**Hand-over after the visit to the structured-cabling customer**

They fit out offices and data rooms and want their own Category 6 punch-down keystone jack: an unshielded RJ45 socket that ends a four-pair cable and clips into a patch panel or wall plate. They expect 2,000,000 a year.

**It must fit**
- Keystone openings: 14.7 x 16.4 mm, latching edges 19.3 mm apart, panel 1.5 mm thick there.
- RJ45 plugs to IEC 60603-7 (body 11.68 x 6.6 mm, contacts at 1.02 mm): 20 N at most to insert, 50 N held when latched, at least 1 N on each contact.
- Solid wires of 22 to 26 AWG (copper 0.64 to 0.40 mm, insulated to about 1 mm), jackets of 5.5 to 6.6 mm. Installers use the ordinary 110 impact tool, which needs 3.81 mm between wires and strikes with about 130 N.

**Targets**
- 24 side by side within the 450 mm between rack uprights.
- At most 35 mm long, 25 mm high and 10 g.
- Category 6 near-end crosstalk: 54 dB at 100 MHz, 46 dB at 250 MHz.
- 1.5 A a contact; 57 V DC, for power over the cable.
- Clipped in and taken out by hand, with 20 N at most on the release, while the neighbours stay live.
- Wire colours readable at the terminals.

**Use**
Indoors, dry, -10 to 60 °C. Cords are changed a few times a year over 15 years. Plastics in the body must be UL 94 V-0.

**The maker**
An ordinary connector firm: stamping, plating, moulding and overmoulding, die casting, machining, wire forming, reflow, wave and selective soldering, ultrasonic welding and printing, with outside suppliers for circuit boards, springs, screws, film, strip and resin.

**Design reasoning**

**Where the wires go**

The width is settled first: 450 / 24 = 18.75 mm a jack. I make the body 18.2 mm wide and allow 18.6 mm at the widest point, the head of the rear wall. Eight terminals in one row would take 8 x 3.81 = 30.5 mm. With 11.4 mm of port in front and a rear wall, that is 43 mm against the 35 allowed. So there are two rows of four, each in a block 16 mm long and 6 mm wide, with 6.2 mm between them for the cable's pairs.

The rows can point backward or upward. Backward fits: 11.4 mm of port, a 1.2 mm upright board and a 15.2 mm block make about 28 mm. But the port's springs would then enter the board from the front and the terminals from behind, so their tails would need soldering on opposite faces. With the terminals upward, the board lies flat, all sixteen tails come out underneath, and one solder wave does them. The cable also runs in straight between the rows. I take upward.

Could each contact run in one strip from plug to wire, without a board? That saves sixteen joints, but pair 3-6 straddles pair 4-5 in the plug, and the coupling has to be cancelled close to the port. Copper plates on a board's inner layers can do that and be retuned without new dies. So the jack gets a four-layer FR4 board, 1.2 mm thick, bought in.

**Gripping copper from 0.40 to 0.64 mm**

Each terminal is a flat phosphor bronze fork with a 0.32 mm slit, narrower than the thinnest copper. The strip is 0.4 mm, so a progressive die can still punch the slit. The wire sits about 3.1 mm above the end of the slit's parallel sides, and the arms average 1.2 mm wide there. One arm's stiffness as a beam is 3 x 110,000 x (0.4 x 1.2³ / 12) / 3.1³, about 640 N/mm. A 26 AWG wire flattened to 0.38 mm opens each arm by 0.03 mm, which gives 19 N at most; so stubby an arm also shears and turns at its root, and I expect about 13 N. Tin over nickel suits this joint, which doesn't slide in service.

The fork stands in a white polycarbonate block. Wire slots 0.75 mm wide at the block's sides pinch the insulation. Between them the slot opens to 1.6 mm for the tool. The slot's floor, 9.6 mm above the board, stops the wire and takes the blow, which passes through block and board into the tray and the cap's rail. Both rows use one moulding, one of them turned half round. Each carries a printed PET film on its outer side for the colours. From the front, the left film reads brown, white-brown, blue, white-blue. The right one has two lines: white-green, green, white-orange, orange for T568A, and white-orange, orange, white-green, green for T568B.

**Eight springs under the plug**

The springs are flat phosphor bronze wire, 0.5 x 0.4 mm, so at 1.02 mm pitch 0.52 mm of air remains between them. Each runs forward from its tail, round a loop of 0.85 mm radius, and back up at 24° into a comb. A straight spring would have to do all its bending in the short length behind the port's face; the loop adds length there. I estimate 1.0 to 1.8 N across the range of plugs, with up to 780 MPa in wire that bears 800. Gold over nickel is to cover them, since the plug wipes them at every change of cord; the model has only the nickel.

With 0.8 mm holes in one row, only 0.22 mm of board would remain between holes, with no room for pads. So the tails alternate between rows 6.7 and 8.8 mm behind the port's face, and neighbours in a row are 2.04 mm apart.

A holder of PBT-GF30 forms the port's floor. Its grooves, 0.46 mm wide, pinch the springs' legs, and two 1.3 mm pegs press into 1.2 mm holes in the board. Glass-filled PBT keeps its fine ribs stiff when solder heat comes up the legs.

**The panel latch**

A fixed wedge on top goes in front of one panel edge and a sprung hook underneath catches the other. Wedge and hook both stand 1.6 mm in front of the flange, for the 1.5 mm panel. The wedge overlaps its edge by 1.3 mm, the hook by 1.0 mm.

A separate steel clip would be tougher, but it is one more piece to fit two million times. A moulded arm does if its strain stays low. The hook can move 1.55 mm before the arm meets the keel above it. A straight arm 1 mm thick and 9.7 mm long would then strain by 1.5 x 1 x 1.55 / 9.7² = 2.5%. I hang the arm from an upright heel 1.8 mm high, which bends too: 1.55 x 9.7 x 0.5 / (9.7³/3 + 9.7² x 1.8) = 1.6%. At 12.6 mm wide that takes 2,400 x 1.05 x 1.55 / (9.7³/3 + 9.7² x 1.8) = 8 N at the hook. The 0.4 mm fillet at the heel's root raises the strain by about a quarter, to 2%. PC-ABS bears about 2.5% for the few times a jack is clipped in, which trial arms must confirm; a glass-filled grade would be too near its breaking strain.

**Closing the body**

The board, with everything soldered to it, has to enter the housing from one end. The front is taken by the port, so it slides in from behind. The board's tongue goes under the port's sill, and a separate rear cap closes the end. Tenons on flange and cap enter both blocks and hold them down.

The cap's tongue has an eye that snaps over a barb under the tray. The board's end lies on the cap, so the plug's push on the springs ends up here. Even 20 N on the two strands beside the eye, which draft thins to 1.03 mm, is 20 / (2 x 1.7 x 1.03) = 6 MPa, and it pulls in line with the tongue. The cap also holds the cable: the jacket is pressed through a 5.2 mm throat into a 6.4 mm seat. Its feet stand level with the hook, so the jack rests on both while it is punched.

**Making and assembling it**

At this volume housing, cap, holder and blocks are injection moulded, with 0.5° of draft on most long faces of housing and cap. In the housing, the port is cored from the front and the rooms for board, holder and plug latch from behind; a slide from below forms the outside of the latch. The forks come off a progressive die, the springs off a wire-forming machine, and the labels off a rule die. Strip, wire and film are bought in.

Order of assembly:
1. Push the eight springs onto the holder.
2. Press four forks into each block.
3. Set blocks and holder on the board and wave solder.
4. Slide this insert into the housing.
5. Snap on the cap.
6. Stick on the labels; test continuity and wire map.

**Check against the brief**

- **Volume, 2,000,000 a year:** met by the choice of processes. At 20 s a shot and 5,000 hours a year, a mould makes 900,000 shots. Housing, cap and holder then need at least 2.2 cavities and get four; the block, with two to a jack, needs 4.4 and gets eight.
- **Keystone opening:** met. The nose is 14.5 x 16 mm for 14.7 x 16.4. From pad to arm is 19.5 mm, so edges 19.3 mm apart keep the latch pressed by 0.2 mm, and the gap of 1.6 mm takes the 1.5 mm panel.
- **Plug fit:** met. The port is 11.9 x 6.8 mm at half its depth and still 11.85 x 6.75 mm at the stop, for a plug of 11.68 x 6.6 mm.
- **Insertion, 20 N:** to be tested. Eight springs at 1.8 N on a 24° slope with friction 0.2 give about 10 N, before the plug's own latch.
- **Latched pull, 50 N:** met by calculation. Each of two catches takes 25 N over 1.12 x 2.4 mm, about 9 MPa in shear, where PC-ABS bears about 30.
- **Contact force, 1 N:** missed as yet. The lowest estimate is right at the limit, and a low blade may fall under it. Beryllium copper, hardened after forming, should mend this: in the same shape its modulus of 130,000 MPa against 110,000 gives 1.18 to 2.1 N, at 920 MPa in wire that bears over 1,100. It is dearer, and the springs' share of the insertion force would rise to about 12 N. Trial springs must show that they come back from the highest blades without a set, and a supplier must be found to harden them, as the firm doesn't. The model has the springs in phosphor bronze.
- **Wires, 22 to 26 AWG:** met in size for a first termination, as the slit is under 0.40 mm; the grip is an estimate still to be tested.
- **Jackets, 5.5 to 6.6 mm:** to be tested. The throat holds the thinnest by only 0.15 mm a side, and one over 6.2 mm must end at the cap, as it doesn't fit between the blocks.
- **Tool blow, 130 N:** to be tested, with the jack in a stand or on the bench.
- **24 in 450 mm:** met, 24 x 18.6 = 446 mm.
- **Length and height:** met, 29.1 and 22.6 mm against 35 and 25.
- **Mass, 10 g:** met, about 7 g: board 0.9, blocks 2, contacts 1.2, other mouldings 3.
- **Crosstalk:** missed as yet. I estimate 57 dB at 100 MHz and 46.3 dB at 250 MHz with a mean plug, next to no margin; the limit test plugs may fall up to 1.5 dB short. The plates must be trimmed on a network analyser before the jack is sold as Category 6; the model has the board without them.
- **1.5 A:** to be tested. A spring of about 7 mΩ gives off only 0.016 W.
- **57 V:** met between the springs, at 0.52 mm; the board's layout must keep 0.2 mm.
- **Release, 20 N, by hand:** to be tested. A finger behind the panel presses nearer the arm's root than the hook; halfway along, I estimate 18 N to free it. Clipping in by hand, against 8 N at most at the hook, belongs in the same test. Only the jack's own cord is unplugged.
- **Colours:** not shown yet, as the model has the films blank; the print must be drawn and tried for legibility. Each terminal gets its colours below it, in fields 3.8 mm long and at least 3.1 mm high. In a full row the neighbours hide the labels, but the jack is wired outside the panel, where they are in sight.
- **-10 to 60 °C and 15 years of cord changes:** to be tested.
- **V-0:** to be confirmed. All four mouldings are of V-0 grades, but a grade's rating holds only from a stated thickness, and the holder's ribs are just 0.42 mm thick.

Four weak spots stay open. A slot that has held 22 AWG stays about 0.08 mm wider, so it no longer grips 26 AWG; the customer has yet to say whether jacks get rewired with thinner wire, for which the fork would need springier arms. The jack must not be punched while clipped in a panel: the tray's root has a section modulus of about 12 mm³, and 35 N at the cap already gives 35 x 16.3 / 12 = 48 MPa. If the installers can't keep to that, which is also to be asked, the root must be made deeper. The springs work close to their limit until the change to beryllium copper is proved. And the polycarbonate blocks pass over the solder wave too, shielded only by the board, so the dwell has to be proved, or the blocks need a plastic that bears more heat.

design.py (build123d, millimetres) builds the pieces and their assembly, and ends with product, the parts list, where each made piece names the folder of its shop programs. Its other words: joins: how the copies of a body hold; flexible: thin and springy; order: each copy with the way it comes from, and how far; show: about six seconds of the product at work; part_of: the larger machine; limbs: a latch, tab or flap that bends as part of its piece; yearly: how many are made in a year; spec: the ratings, loads, sizes and flows of such a product; tools: tool points with their payload.

FILE: design.py
"""Category 6 punch-down keystone jack. The port faces -y; y runs from its face, z from the underside of the nose."""
from math import cos, radians, tan

from build123d import *


VOLTS, AMPS = 57, 1.5  # power over the cable; a contact's rating
WIDTH, PLAY, EDGE_R, DRAFT = 18.2, 0.1, 0.3, 0.5
SLOPE = tan(radians(DRAFT))

# Nose, wedge and flange: keystone, for a panel 1.5 thick between CATCH_Y and NOSE_L
NOSE_W, NOSE_H, NOSE_L, NOSE_ROUND, CATCH_Y = 14.5, 16, 10, 0.5, 8.4
WEDGE_W, WEDGE_L, WEDGE_H, WEDGE_LAND = 8.8, 1.3, 1.4, 0.2
FLANGE_BACK, FLANGE_TOP, POST_Y, POST_FOOT, POST_HEAD = 11.4, 16.1, 10.4, 1.2, 14.6

# Port: RJ45 jack, IEC 60603-7; with its draft 11.9 x 6.8 at half its depth
PORT_W, PORT_H, PORT_FLOOR, LEAD_IN = 12, 6.9, 5.15, 0.4
PORT_TOP = PORT_FLOOR + PORT_H
KEY_W, KEY_TOP, NOTCH_W, NOTCH_TOP, LIP = 6.3, 13.8, 4.06, 15, 2.4
PLUG_STOP, KEY_ROOM_Z = 8.5, 9.5  # stop for the plug's body, room for its nose
POCKET_W, POCKET_TOP, FACE_WALL = 12.5, 5.35, 1.2  # takes holder and board
CORING, CORING_X, CORING_Z = 2, 5.2, 13  # keeps the nose's walls even

# Tray
TRAY_END, TRAY_UNDER, TRAY_TOP = 27.7, -0.5, 1.8
CHANNEL_W, SIDE_CHANNEL_W, CHANNEL_Z, RAIL_SEAT = 8.6, 1.8, 0.8, 0.6  # for the solder tails and the cap's rail
KEEL_Z, KEEL_RISE = -1.1, 3.5  # deepens the tray's root; under the nose it rises, and its front edge stops the latch
BARB_Y, BARB_W, BARB_L, BARB_H, BARB_LAND = 21.1, 3, 2.2, 0.65, 0.5  # keeps the cap

# Panel latch, sized for the keystone opening of 19.3: its tip passes the panel's edge as the jack swings in about its wedge.
# The hook holds by 1.0; the wedge holds by 1.3, which is more than the jack can sink on the latch
ARM_W, ARM_T, ARM_TOP, ARM_TIP, HEEL_Y, HEEL_R = 12.6, 1, -2.4, 5.5, 18.6, 1.55
HOOK_Z, HOOK_LAND, TIP_T, ROOT_R = -4.4, 0.3, 0.1, 0.4
HOOK_Y = CATCH_Y - HOOK_LAND

# Rear cap
CAP_T, CAP_TOP, HEAD_W, HEAD_H = 1.4, 9.9, 18.6, 2.5
SOLE_L, SOLE_UNDER, FOOT_X, FOOT_L, FOOT_T = 6.7, -2.6, 6.9, 4.9, 1.8
TONGUE_W, TONGUE_L, TONGUE_T, RAIL_L = 6.8, 8.4, 1.15, 6
CABLE_D, CABLE_Z, THROAT_W = 6.4, 6.4, 5.2  # a jacket of 5.5 to 6.6 is pressed through the throat and stays down
SOLE_TOP, RAIL_UNDER = TRAY_UNDER - PLAY / 2, RAIL_SEAT + PLAY / 2  # the tray's floor slides between them
EYE_Y = BARB_Y - 1.5 * PLAY - TRAY_END

# Terminal block: 110 punch-down; heights from the board
IDC_PITCH, BLOCK_L, BLOCK_W, BLOCK_H, TOOTH_W, TOOTH_ROUND = 3.81, 16, 6, 15.2, 4.3, 0.85
BASE_H, BAND_Z, BAND_TOP, SLOT_FLOOR = 4.9, 6.6, 8.9, 9.6
SLOT_W, SLOT_FLARE, TOOL_SLOT_W, TOOL_SLOT_L, TOOL_FLARE = 0.75, 0.9, 1.6, 2.5, 0.8
BUMP_Z, BUMP_R, BUMP_H, MARK_D, MARK_DEPTH = 12.4, 1.1, 0.4, 1.8, 0.05
SHEATH_W, SHEATH_L, SHEATH_H, HOLLOW_W, HOLLOW_L, HOLLOW_H = 0.7, 3.1, 12.9, 2.8, 1.6, 8.5
FUNNEL, MORTISE_W, MORTISE_L, MORTISE_Z, MORTISE_TOP, TENON_W = 0.3, 1.8, 1.1, 5.3, 7, 1.2
BLOCK_X, BLOCK_Y, CABLE_ROOM = (WIDTH - BLOCK_W) / 2, (FLANGE_BACK + PLAY + TRAY_END) / 2, WIDTH - 2 * BLOCK_W
SLOTS = [(k - 1.5) * IDC_PITCH for k in range(4)]

# Fork, the insulation displacement contact, for 22 to 26 AWG
FORK_T, FORK_W, FORK_TIP_W, FORK_H, TAIL_W, TAIL_L = 0.4, 3, 2, 12.6, 0.8, 1.7
SLIT, SLIT_Z, MOUTH_W, MOUTH_H = 0.32, 7, 1.3, 1.1  # short, stiff arms cut the insulation and flatten the copper
FORK_BARBS, FORK_BARB_W, FORK_BARB_LAND, FORK_BARB_L = (0.6, 2.2), 3.2, 0.4, 1.1

# Board: its end lies on the cap, which takes the push of a plug on the springs
BOARD_T, BOARD_W, BOARD_TONGUE_W, BOARD_R = 1.2, 18, 11.6, 0.5
BOARD_TOP, BOARD_FRONT, BOARD_SHOULDER, BOARD_END = TRAY_TOP + BOARD_T, FACE_WALL + 2 * PLAY, FLANGE_BACK + PLAY, TRAY_END
SPRING_HOLE, FORK_HOLE, PEG_HOLE = 0.8, 1.1, 1.2
PEG_X, PEG_Y = 4.6, 4.8
PEGS = [(-PEG_X, PEG_Y), (PEG_X, PEG_Y)]

# Spring contacts of flat wire, RJ45 pitch; heights from the board. A plug's blades lie 5.89 to 6.15 under the port's roof:
# they press 0.3 to 0.75 deep, with 1.0 to 1.8 N and 780 MPa at most in the loop, where the wire bears 800
PITCH, WIRE_W, WIRE_T, LOOP_Y, LOOP_R, KINK_Y, KINK_R, RISE = 1.02, 0.5, 0.4, 3.6, 0.85, 5.2, 3, 24
LEG_Z, TAIL_R, SHORT_TAIL_Y, LONG_TAIL_Y, TIP_Y = 0.4, 0.7, 6.7, 8.8, 9.95
KINK_Z = LEG_Z + 2 * LOOP_R
TIP_Z = KINK_Z + (TIP_Y - KINK_Y) * tan(radians(RISE))

# Contact holder; heights from the board
HOLDER_W, HOLDER_FRONT, HOLDER_H, GROOVE = 12.1, 2.7, 2.15, 0.6
WEB_T, WEB_Z, CHIN_R, PEG_D = 0.9, 1.2, 1, 1.3  # the loops flex freely round the webs
GRIP_W, GRIP_Y, GRIP_LEAD, STAND_OFF = 0.46, 5.7, 0.5, 0.3  # the grooves pinch the springs' legs
COMB_W, COMB_H, COMB_FRONT, COMB_BACK, COMB_FLOOR = 9.8, 5.3, 8.7, 9.5, 2.3
ROOF = TIP_Z + WIRE_T / 2 * cos(radians(RISE))  # of the comb's slots; the tips press up against it

LABEL_L, LABEL_H, LABEL_T, LABEL_Y, LABEL_Z = 15.8, 6.3, 0.1, 19.9, 4.6

# Pin 1 is on the right; from the front the rows read 8, 7, 4, 5 and 1, 2, 3, 6
SPRING_AT = {pin: ((4.5 - pin) * PITCH, SHORT_TAIL_Y if pin % 2 else LONG_TAIL_Y) for pin in range(1, 9)}
FORK_AT = {pin: (x, BLOCK_Y + y) for x, row in ((-BLOCK_X, (8, 7, 4, 5)), (BLOCK_X, (1, 2, 3, 6))) for pin, y in zip(row, SLOTS)}

STANDING = (Align.CENTER, Align.MIN)


def bar(width, z0, z1, y0, y1, x=0, radius=0, taper=DRAFT):
    """A drafted bar along y: full size at y0, narrowing toward y1."""
    with BuildPart() as part:
        with BuildSketch(Plane((x, y0, (z0 + z1) / 2), x_dir=(1, 0, 0), z_dir=(0, y1 - y0, 0))) as section:
            Rectangle(width, z1 - z0)
            if radius:
                fillet(section.vertices(), radius)
        extrude(amount=abs(y1 - y0), taper=taper)
    return part.part


def bed(y):
    """Height of the drafted face that carries the board."""
    return TRAY_TOP - (y - FACE_WALL) * SLOPE


def rear_cores():
    """The rooms that open to the rear"""
    return [bar(POCKET_W, bed(FLANGE_BACK), POCKET_TOP, FLANGE_BACK, LIP),  # holder
            bar(POCKET_W, bed(FLANGE_BACK), BOARD_TOP + 2 * PLAY, FLANGE_BACK, FACE_WALL),  # the board's tongue, held under the sill
            bar(2 * BLOCK_X, bed(TRAY_END), BOARD_TOP, TRAY_END, FLANGE_BACK),  # its way in
            bar(CHANNEL_W, CHANNEL_Z, BOARD_TOP, TRAY_END, FACE_WALL, radius=EDGE_R),  # solder tails
            *[bar(SIDE_CHANNEL_W, CHANNEL_Z, BOARD_TOP, TRAY_END, FLANGE_BACK, x, EDGE_R) for x in (-BLOCK_X, BLOCK_X)],
            bar(CHANNEL_W, RAIL_SEAT, BOARD_TOP, TRAY_END, TRAY_END - RAIL_L - 3 * PLAY, radius=EDGE_R),  # the cap's rail
            bar(COMB_W + 3 * PLAY, BOARD_TOP, BOARD_TOP + COMB_H + 1.5 * PLAY, FLANGE_BACK, PLUG_STOP, radius=EDGE_R),  # comb
            bar(KEY_W + 2 * PLAY, KEY_ROOM_Z, NOTCH_TOP + PLAY, FLANGE_BACK, LIP, radius=EDGE_R),  # the plug's latch
            *[bar(CORING, CORING_Z, CORING_Z + CORING, FLANGE_BACK, FACE_WALL, x, EDGE_R) for x in (-CORING_X, CORING_X)]]


def latch_gap():
    """The room between keel and latch arm, which opens to the front."""
    root = HEEL_Y - ARM_T
    knee = KEEL_Z + (root - FLANGE_BACK) * SLOPE
    with BuildPart() as gap:
        with BuildSketch(Plane.YZ) as side:
            Polygon((0, ARM_TOP - CATCH_Y * SLOPE), (root, ARM_TOP + (root - CATCH_Y) * SLOPE),
                    (root, KEEL_Z), (FLANGE_BACK, knee), (0, knee + FLANGE_BACK * tan(radians(KEEL_RISE))), align=None)
            fillet(side.vertices().group_by(Axis.X)[-1], HEEL_R - ARM_T)
        extrude(amount=ARM_W / 2, both=True)
    return gap.part


def tenons(y, way):
    """On flange and cap: they enter the mortises in the blocks' ends and hold the blocks down"""
    return [bar(TENON_W, BOARD_TOP + MORTISE_Z + 2 * PLAY, BOARD_TOP + MORTISE_TOP - 2 * PLAY, y, y + way * MORTISE_L,
                side * ((CABLE_ROOM + TENON_W) / 2 + 2 * PLAY)) for side in (-1, 1)]


def make_housing():
    with BuildPart() as housing:
        # Nose
        add(bar(NOSE_W, 0, NOSE_H, NOSE_L, 0))
        fillet(housing.edges().filter_by(lambda edge: edge.center().Y < NOSE_L - PLAY), NOSE_ROUND)
        with BuildSketch(Plane.XZ.offset(-NOSE_L)):
            Rectangle(NOSE_W, NOSE_H, align=STANDING)
        extrude(amount=NOSE_L - POST_Y)
        # Flange: two posts, set back between a bar at the top and one at the foot
        with BuildSketch(Plane.YZ):
            Polygon((NOSE_L, TRAY_UNDER), (FLANGE_BACK, TRAY_UNDER), (FLANGE_BACK, FLANGE_TOP), (NOSE_L, FLANGE_TOP),
                    (NOSE_L, POST_HEAD), (POST_Y, POST_HEAD), (POST_Y, POST_FOOT), (NOSE_L, POST_FOOT), align=None)
        extrude(amount=WIDTH / 2, both=True)
        # Fixed wedge, and the pad behind it on which the panel's edge lies
        with BuildSketch(Plane.YZ):
            Polygon((CATCH_Y - WEDGE_L, NOSE_H - PLAY), (NOSE_L, NOSE_H - PLAY), (NOSE_L, FLANGE_TOP), (CATCH_Y, FLANGE_TOP),
                    (CATCH_Y, NOSE_H + WEDGE_H), (CATCH_Y - WEDGE_LAND, NOSE_H + WEDGE_H), align=None)
        extrude(amount=WEDGE_W / 2, both=True)
        # Tray, flat underneath
        add(bar(WIDTH, SOLE_UNDER, TRAY_TOP, FLANGE_BACK, TRAY_END))
        split(bisect_by=Plane.XY.offset(TRAY_UNDER))
        # Barb for the cap
        with BuildSketch(Plane.YZ):
            crest = TRAY_UNDER - BARB_H
            Polygon((BARB_Y, TRAY_UNDER), (BARB_Y, crest), (BARB_Y + BARB_LAND, crest), (BARB_Y + BARB_L, TRAY_UNDER), align=None)
        extrude(amount=BARB_W / 2, both=True)
        # Keel, and under it the latch arm with its hook, rounded into the tray
        with BuildSketch(Plane.YZ) as side:
            under = ARM_TOP - ARM_T
            Polygon((HOOK_Y, PLAY), (HOOK_Y, ARM_TOP + PLAY), (ARM_TIP, ARM_TOP + PLAY), (ARM_TIP, ARM_TOP - TIP_T), (HOOK_Y, HOOK_Z),
                    (CATCH_Y, HOOK_Z), (CATCH_Y, under), (HEEL_Y, under), (HEEL_Y, PLAY), align=None)
            fillet(side.vertices().group_by(Axis.X)[-1].sort_by(Axis.Y)[0], HEEL_R)
            with Locations((HEEL_Y, TRAY_UNDER - ROOT_R)):
                Rectangle(ROOT_R, ROOT_R, align=Align.MIN)
                with Locations((ROOT_R, 0)):
                    Circle(ROOT_R, mode=Mode.SUBTRACT)
        extrude(amount=ARM_W / 2, both=True)
        add(latch_gap(), mode=Mode.SUBTRACT)
        # Port with its two latch slots and a rounded lead-in; the lip over it is the plug's catch
        add(bar(PORT_W, PORT_FLOOR, PORT_TOP, 0, PLUG_STOP), mode=Mode.SUBTRACT)
        for width, top in ((KEY_W, KEY_TOP), (NOTCH_W, NOTCH_TOP)):
            add(bar(width, KEY_ROOM_Z, top, 0, LIP), mode=Mode.SUBTRACT)
        fillet(housing.faces().sort_by(Axis.Y)[0].inner_wires()[0].edges(), LEAD_IN)
        add(rear_cores(), mode=Mode.SUBTRACT)
        add(tenons(FLANGE_BACK, 1))
    return housing.part


def eye_core():
    """Through the cap's wall and along its tongue: the slot that takes the tray's barb."""
    return bar(BARB_W + 4 * PLAY, SOLE_TOP - TONGUE_T - PLAY, SOLE_TOP + PLAY, CAP_T, EYE_Y)


def make_cap():
    """The inner face of its wall lies on y = 0."""
    with BuildPart() as cap:
        # Wall with a wider head
        with BuildSketch(Plane.XZ) as wall:
            for width, z0, z1 in ((2 * FOOT_X, HOOK_Z, SOLE_UNDER), (WIDTH, SOLE_UNDER, CAP_TOP), (HEAD_W, CAP_TOP - HEAD_H, CAP_TOP)):
                with Locations((0, z0)):
                    Rectangle(width, z1 - z0, align=STANDING)
            with Locations((0, CABLE_Z)):  # seat and throat for the cable
                Circle(CABLE_D / 2, mode=Mode.SUBTRACT)
                Rectangle(THROAT_W, CAP_TOP, align=STANDING, mode=Mode.SUBTRACT)
            fillet(wall.vertices().group_by(Axis.Y)[-1], EDGE_R)
        extrude(amount=-CAP_T)
        # Soles under the tray, on feet that stand level with the latch's hook and reach outside the rows of forks
        inner = FOOT_X - FOOT_T
        for side in (-1, 1):
            for outer, z0, z1, length in ((WIDTH / 2, SOLE_UNDER, SOLE_TOP, SOLE_L), (FOOT_X, HOOK_Z, SOLE_UNDER + PLAY, FOOT_L)):
                block = bar(outer - inner, z0, z1, 0, -length, side * (outer + inner) / 2)
                add(block.fillet(NOSE_ROUND, [block.edges().group_by(Axis.Y)[0].sort_by(Axis.X)[0 if side < 0 else -1]]))
        add(tenons(0, -1))
        # Rail between the tray's floor and the board: it guides the cap and takes the punch tool's blow
        add(bar(CHANNEL_W - 3 * PLAY, RAIL_UNDER, TRAY_TOP, 0, -RAIL_L, radius=EDGE_R))
        # Snap tongue; the barb pulls on its eye in line with it, so that a pull doesn't bend it free
        add(bar(TONGUE_W, SOLE_TOP - TONGUE_T, SOLE_TOP, 0, -TONGUE_L))
        add(eye_core(), mode=Mode.SUBTRACT)
    return cap.part


def teeth(slot, flare):
    """The block from the side: five teeth, rounded into slots of this width."""
    with BuildSketch(Plane.YZ) as side:
        Rectangle(BLOCK_L, BLOCK_H, align=STANDING)
        with Locations([(y, SLOT_FLOOR) for y in SLOTS]):
            Trapezoid(slot, BLOCK_H - SLOT_FLOOR, 90 + DRAFT, align=STANDING, mode=Mode.SUBTRACT)
        fillet(side.vertices().group_by(Axis.Y)[-1].sort_by(Axis.X)[1:-1], flare)
        fillet(side.vertices().group_by(Axis.Y)[1], EDGE_R)
    return side.sketch


def fork_pockets():
    """Four cross-shaped pockets, open from below, each with a funnel; their hollows stand clear of the solder pads."""
    with BuildPart() as pockets:
        with BuildSketch():
            with Locations([(0, y) for y in SLOTS]):
                Rectangle(SHEATH_W, SHEATH_L)
        extrude(amount=SHEATH_H, taper=DRAFT)
        with BuildSketch():
            with Locations([(0, y) for y in SLOTS]):
                RectangleRounded(HOLLOW_W, HOLLOW_L, EDGE_R)
        extrude(amount=HOLLOW_H, taper=DRAFT)
        with BuildSketch():
            with Locations([(0, y) for y in SLOTS]):
                Rectangle(SHEATH_W + 2 * FUNNEL, SHEATH_L - PLAY)
        extrude(amount=FUNNEL + PLAY, taper=45)
    return pockets.part


def make_block():
    """Its bumps are on the -x side."""
    wide, slim = BLOCK_W / 2, TOOTH_W / 2
    with BuildPart() as block:
        # Slots: narrow at both sides to pinch the insulation, wide between for the tool
        extrude(teeth(SLOT_W, SLOT_FLARE), amount=wide, both=True)
        Box(TOOL_SLOT_L, BLOCK_L, 2 * BLOCK_H, mode=Mode.SUBTRACT)
        extrude(teeth(TOOL_SLOT_W, TOOL_FLARE), amount=TOOL_SLOT_L / 2, both=True)
        # Section: base, sloping groove, band, teeth
        with BuildSketch(Plane.XZ) as end:
            Polygon((0, 0), (wide, 0), (wide, BASE_H), (slim, BAND_Z), (wide, BAND_Z), (wide, BAND_TOP),
                    (slim, BAND_TOP), (slim, BLOCK_H), (0, BLOCK_H), align=None)
            fillet(end.vertices().group_by(Axis.Y)[-2], EDGE_R)
            fillet(end.vertices().group_by(Axis.Y)[-1].sort_by(Axis.X)[-1], TOOTH_ROUND)
            mirror(about=Plane.YZ)
        extrude(amount=BLOCK_L / 2, both=True, mode=Mode.INTERSECT)
        # Bumps that keep a dust cover; half ones at the ends
        with BuildPart():
            with Locations([(BUMP_R - BUMP_H - slim, y, BUMP_Z) for y in (-BLOCK_L / 2, -IDC_PITCH, 0, IDC_PITCH, BLOCK_L / 2)]):
                Sphere(BUMP_R)
            with Locations((-slim, 0, BUMP_Z)):
                Box(BUMP_R, BLOCK_L, BLOCK_H, mode=Mode.INTERSECT)
        # Ejector marks
        with BuildSketch(Plane.YZ.offset(slim)):
            with Locations((-IDC_PITCH, BUMP_Z), (IDC_PITCH, BUMP_Z)):
                Circle(MARK_D / 2)
        extrude(amount=-MARK_DEPTH, mode=Mode.SUBTRACT)
        # Mortises for the tenons
        with BuildSketch(Plane.YZ.offset(-wide)):
            with Locations([(side * (BLOCK_L - MORTISE_L) / 2, MORTISE_Z) for side in (-1, 1)]):
                Rectangle(MORTISE_L, MORTISE_TOP - MORTISE_Z, align=STANDING)
        extrude(amount=MORTISE_W, mode=Mode.SUBTRACT)
        add(fork_pockets(), mode=Mode.SUBTRACT)
    return block.part


def both_sides(points):
    return points + [(-x, y) for x, y in reversed(points)]


def fork_outline():
    """Pointed tail, shoulder, barbs that grip the block's pocket, tapered arms whose root fills it."""
    side = [(TAIL_W / 4, -TAIL_L), (TAIL_W / 2, TAIL_W / 2 - TAIL_L), (TAIL_W / 2, 0), (FORK_W / 2, 0)]
    for z in FORK_BARBS:
        crest = FORK_BARB_W / 2 - z * SLOPE
        side += [(FORK_W / 2, z), (crest, z), (crest, z + FORK_BARB_LAND), (FORK_W / 2, z + FORK_BARB_L)]
    return both_sides(side + [(SHEATH_L / 2 - SLIT_Z * SLOPE, SLIT_Z), (FORK_TIP_W / 2, FORK_H)])


def fork_mouth():
    """The V that cuts the insulation and leads the copper into the slit."""
    return both_sides([(SLIT / 2, FORK_H - MOUTH_H), (MOUTH_W / 2, FORK_H), (MOUTH_W / 2, FORK_H + FORK_T)])


def make_fork():
    """Flat in x and y, with its shoulder on y = 0."""
    with BuildPart() as fork:
        with BuildSketch():
            Polygon(*fork_outline(), align=None)
            Polygon(*fork_mouth(), align=None, mode=Mode.SUBTRACT)
            SlotCenterPoint((0, FORK_H), (0, SLIT_Z), SLIT, mode=Mode.SUBTRACT)
        extrude(amount=FORK_T / 2, both=True)
    return fork.part

def make_spring(tail_y):
    """Up from the board, forward under the holder, round its nose and up into the comb."""
    with BuildPart() as spring:
        with BuildLine(Plane.YZ) as path:
            FilletPolyline((tail_y, -TAIL_L), (tail_y, LEG_Z), (LOOP_Y, LEG_Z), radius=TAIL_R)
            ThreePointArc((LOOP_Y, LEG_Z), (LOOP_Y - LOOP_R, LEG_Z + LOOP_R), (LOOP_Y, KINK_Z))
            FilletPolyline((LOOP_Y, KINK_Z), (KINK_Y, KINK_Z), (TIP_Y, TIP_Z), radius=KINK_R)
        with BuildSketch(Plane.XY.offset(-TAIL_L)):
            with Locations((0, tail_y)):
                Rectangle(WIRE_W, WIRE_T)
        sweep(path=path.wire())
    return spring.part


def make_short_spring():
    return make_spring(SHORT_TAIL_Y)


def make_long_spring():
    return make_spring(LONG_TAIL_Y)

def comb_slots():
    """A slot through the comb for each spring, and behind them one room for the tips."""
    with BuildPart() as slots:
        with BuildSketch(Plane.XZ.offset(-COMB_BACK)):
            with Locations([(x, COMB_FLOOR) for x, _ in SPRING_AT.values()]):
                Rectangle(GROOVE, ROOF - COMB_FLOOR, align=STANDING)
        extrude(amount=COMB_BACK - COMB_FRONT)
        with Locations((0, COMB_BACK, COMB_FLOOR)):
            Box(7 * PITCH + GROOVE, FLANGE_BACK - COMB_BACK, ROOF - COMB_FLOOR, align=(*STANDING, Align.MIN))
    return slots.part


def make_holder():
    with BuildPart() as holder:
        # Floor of the port
        with BuildSketch(Plane.YZ) as side:
            with Locations((HOLDER_FRONT, 0)):
                Rectangle(FLANGE_BACK - HOLDER_FRONT, HOLDER_H, align=Align.MIN)
            fillet(side.vertices().group_by(Axis.X)[0].sort_by(Axis.Y)[-1], EDGE_R)
            fillet(side.vertices().group_by(Axis.X)[0].sort_by(Axis.Y)[0], CHIN_R)
        extrude(amount=HOLDER_W / 2, both=True)
        # Comb that keeps the tips apart and holds them down
        with BuildSketch(Plane.XY.offset(HOLDER_H)):
            with Locations((0, COMB_FRONT)):
                Rectangle(COMB_W, FLANGE_BACK - COMB_FRONT, align=STANDING)
        extrude(amount=COMB_H - HOLDER_H, taper=DRAFT)
        add(comb_slots(), mode=Mode.SUBTRACT)
        # A groove for each spring runs round a web with a round nose
        mouth = GRIP_Y - GRIP_LEAD
        with BuildSketch([Plane.YZ.offset(x) for x, _ in SPRING_AT.values()]):
            Rectangle(COMB_FRONT, HOLDER_H, align=Align.MIN)
            with Locations((COMB_FRONT, WEB_Z)):
                SlotCenterToCenter(2 * (COMB_FRONT - LOOP_Y), WEB_T, mode=Mode.SUBTRACT)
            with Locations((mouth, 0)):
                Rectangle(COMB_FRONT, WEB_Z, align=Align.MIN, mode=Mode.SUBTRACT)
        extrude(amount=GROOVE / 2, both=True, mode=Mode.SUBTRACT)
        # Underneath it narrows and grips the leg; its roof sets the spring's height and its end the tail's place
        with BuildSketch():
            for x, tail_y in SPRING_AT.values():
                with Locations((x, 0)):
                    Polygon(*both_sides([(GROOVE / 2, mouth), (GRIP_W / 2, GRIP_Y), (GRIP_W / 2, tail_y)]), align=None)
        extrude(amount=LEG_Z + WIRE_T / 2, mode=Mode.SUBTRACT)
        # It stands clear of the solder pads
        with BuildSketch():
            with Locations((0, SHORT_TAIL_Y - TAIL_R)):
                Rectangle(COMB_W, FLANGE_BACK, align=STANDING)
        extrude(amount=STAND_OFF, mode=Mode.SUBTRACT)
        # Pegs, pressed into the board
        with BuildSketch():
            with Locations(PEGS):
                Circle(PEG_D / 2)
        extrude(amount=PLAY - BOARD_T)
        chamfer(holder.edges().group_by(Axis.Z)[0], 2 * PLAY)
    return holder.part


def board_outline():
    with BuildSketch() as outline:
        for width, front in ((BOARD_TONGUE_W, BOARD_FRONT), (BOARD_W, BOARD_SHOULDER)):
            with Locations((0, front)):
                Rectangle(width, BOARD_END - front, align=STANDING)
        fillet(outline.vertices(), BOARD_R)
    return outline.sketch


def make_board():
    with BuildPart() as board:
        extrude(board_outline(), amount=BOARD_T, dir=(0, 0, 1))
        for places, hole in ((SPRING_AT.values(), SPRING_HOLE), (FORK_AT.values(), FORK_HOLE), (PEGS, PEG_HOLE)):
            with Locations(*places):
                Hole(hole / 2)
    return board.part


def make_label():
    with BuildPart() as label:
        with BuildSketch():
            Rectangle(LABEL_L, LABEL_H)
        extrude(amount=LABEL_T)
    return label.part


LIFT = -HOOK_Z
DECK = LIFT + BOARD_TOP

if __name__ == "__main__":
    block, fork, short, long, label = make_block(), make_fork(), make_short_spring(), make_long_spring(), make_label()
    assembly = Compound(children=[
        Location((0, 0, LIFT)) * make_housing(),  # Housing-1
        Location((0, TRAY_END, LIFT)) * make_cap(),  # Rear cap-1
        Location((0, 0, LIFT + TRAY_TOP)) * make_board(),  # Circuit board-1
        Location((0, 0, DECK)) * make_holder(),  # Contact holder-1
        *[Location((SPRING_AT[pin][0], 0, DECK)) * short for pin in (1, 3, 5, 7)],  # Short spring contact
        *[Location((SPRING_AT[pin][0], 0, DECK)) * long for pin in (2, 4, 6, 8)],  # Long spring contact
        *[Location((*FORK_AT[pin], DECK), (90, 90, 0)) * fork for pin in range(1, 9)],  # IDC contact
        Location((-BLOCK_X, BLOCK_Y, DECK), (0, 0, 180)) * block,  # Terminal block-1
        Location((BLOCK_X, BLOCK_Y, DECK)) * block,  # Terminal block-2
        Location((-WIDTH / 2, LABEL_Y, LIFT + LABEL_Z), (90, -90, 0)) * label,  # Wiring label-1
        Location((WIDTH / 2, LABEL_Y, LIFT + LABEL_Z), (90, 90, 0)) * label,  # Wiring label-2
    ])

YELLOW = "#d9c400 plastic"
SPRINGS = {pin: f"{'Short' if pin % 2 else 'Long'} spring contact-{(pin + 1) // 2}" for pin in range(1, 9)}
FORKS = {pin: f"IDC contact-{pin}" for pin in range(1, 9)}
BLOCKS = ["Terminal block-1", "Terminal block-2"]
ROWS = {block: [FORKS[pin] for pin, (x, _) in FORK_AT.items() if (x > 0) == k] for k, block in enumerate(BLOCKS)}
LATCH_ROOT, LATCH_SWING = (KEEL_Z + ARM_TOP) / 2, 8.9  # to its stop on the keel; the hook is free of the panel's edge from 7.5
SPRING_ROOT, SPRING_SWING = LEG_Z + WIRE_T, 7  # under the highest blades, with the plug at its stop

product = {
    "name": "Category 6 punch-down keystone jack",
    "yearly": 2000000,
    "part_of": "patch panel",
    "pieces": {
        "Housing": {"folder": "housing", "material": "PC-ABS V0", "finish": YELLOW},
        "Rear cap": {"folder": "rear_cap", "material": "PC-ABS V0", "finish": YELLOW},
        "Contact holder": {"folder": "contact_holder", "material": "PBT-GF30 V0", "finish": YELLOW},  # it goes over the solder wave
        "Terminal block": {"folder": "terminal_block", "material": "PC V0", "finish": "#f0eeea plastic"},
        "Circuit board": {"folder": "circuit_board", "material": "FR4"},
        "Short spring contact": {"folder": "short_spring", "material": "phosphor bronze", "finish": "nickel", "flexible": True},
        "Long spring contact": {"folder": "long_spring", "material": "phosphor bronze", "finish": "nickel", "flexible": True},
        "IDC contact": {"folder": "idc_contact", "material": "phosphor bronze", "finish": "tin"},
        "Wiring label": {"folder": "label", "material": "PET", "finish": "white plastic"},
    },
    "joins": [
        *[[contact, "Circuit board-1", "solder"] for contact in (*SPRINGS.values(), *FORKS.values())],  # wave soldered
        ["Contact holder-1", "Circuit board-1", "press"],
        *[[fork, block, "press"] for block, forks in ROWS.items() for fork in forks],  # by the barbs; the tenons hold the blocks down
        ["Rear cap-1", "Housing-1", "snap"],
        ["Wiring label-1", BLOCKS[0], "glue"],
        ["Wiring label-2", BLOCKS[1], "glue"],
    ],
    "limbs": [
        {"name": "latch", "of": "Housing-1", "box": [[-WIDTH / 2, 0, HOOK_Z - PLAY], [WIDTH / 2, HEEL_Y + PLAY, LATCH_ROOT]],
         "at": [0, HEEL_Y - ARM_T / 2, LIFT + LATCH_ROOT], "axis": [-1, 0, 0], "range": [0, LATCH_SWING]},
        *[{"name": f"contact {pin}", "of": SPRINGS[pin], "box": [[-WIRE_W, LIP, SPRING_ROOT], [WIRE_W, FLANGE_BACK, TIP_Z + WIRE_T]],
           "at": [x, LOOP_Y - LOOP_R, DECK + SPRING_ROOT], "axis": [-1, 0, 0], "range": [0, SPRING_SWING]} for pin, (x, _) in SPRING_AT.items()],
    ],
    "order": [
        {"group": "contact set", "steps": [
            {"put": ["Contact holder-1"]},
            {"put": list(SPRINGS.values()), "from": [0, -1, 0], "travel": 12}]},
        *[{"group": f"row {k}", "steps": [{"put": [block]}, {"put": forks, "from": [0, 0, -1], "travel": 14}]}
          for k, (block, forks) in enumerate(ROWS.items(), 1)],
        {"group": "insert", "steps": [
            {"put": ["Circuit board-1"]},
            *[{"put": [group], "from": [0, 0, 1], "travel": 16} for group in ("@contact set", "@row 1", "@row 2")]]},
        {"put": ["Housing-1"]},
        {"put": ["@insert"], "from": [0, 1, 0], "travel": 28},
        {"put": ["Rear cap-1"], "from": [0, 1, 0], "travel": 10},
        {"put": ["Wiring label-1"], "from": [-1, 0, 0], "travel": 5},
        {"put": ["Wiring label-2"], "from": [1, 0, 0], "travel": 5},
    ],
    "show": [{"move": {"latch": LATCH_SWING}, "seconds": 1.5}, {"move": {"latch": 0}, "seconds": 0.5},
             *[{"move": {f"contact {pin}": swing for pin in SPRINGS}, "seconds": 2} for swing in (SPRING_SWING, 0)]],
    "spec": {
        "mates": [["Housing-1", "keystone jack"], ["Housing-1", "RJ45 jack"]],
        "swap": {"pull": [0, 1, 0], "grip": "Housing-1", "release": "latch", "tools": False},
        "size": [HEAD_W, TRAY_END + CAP_T, DECK + BLOCK_H], "grams": 7, "volts": VOLTS,
        "amps": {SPRINGS[1]: AMPS, SPRINGS[2]: AMPS, FORKS[1]: AMPS},  # one of each kind; all eight paths carry as much
        # A pull on the latched plug; the punch tool's blow on the jack held in a stand or by hand, given as a steady load
        "loads": [{"on": "Housing-1", "newtons": 50, "way": [0, -1, 0], "at": [(KEY_W + NOTCH_W) / 4, LIP, LIFT + (KEY_TOP + NOTCH_TOP) / 2]},
                  {"on": BLOCKS[0], "newtons": 130, "way": [0, 0, -1], "at": [*FORK_AT[4], DECK + SLOT_FLOOR]}],
    },
}
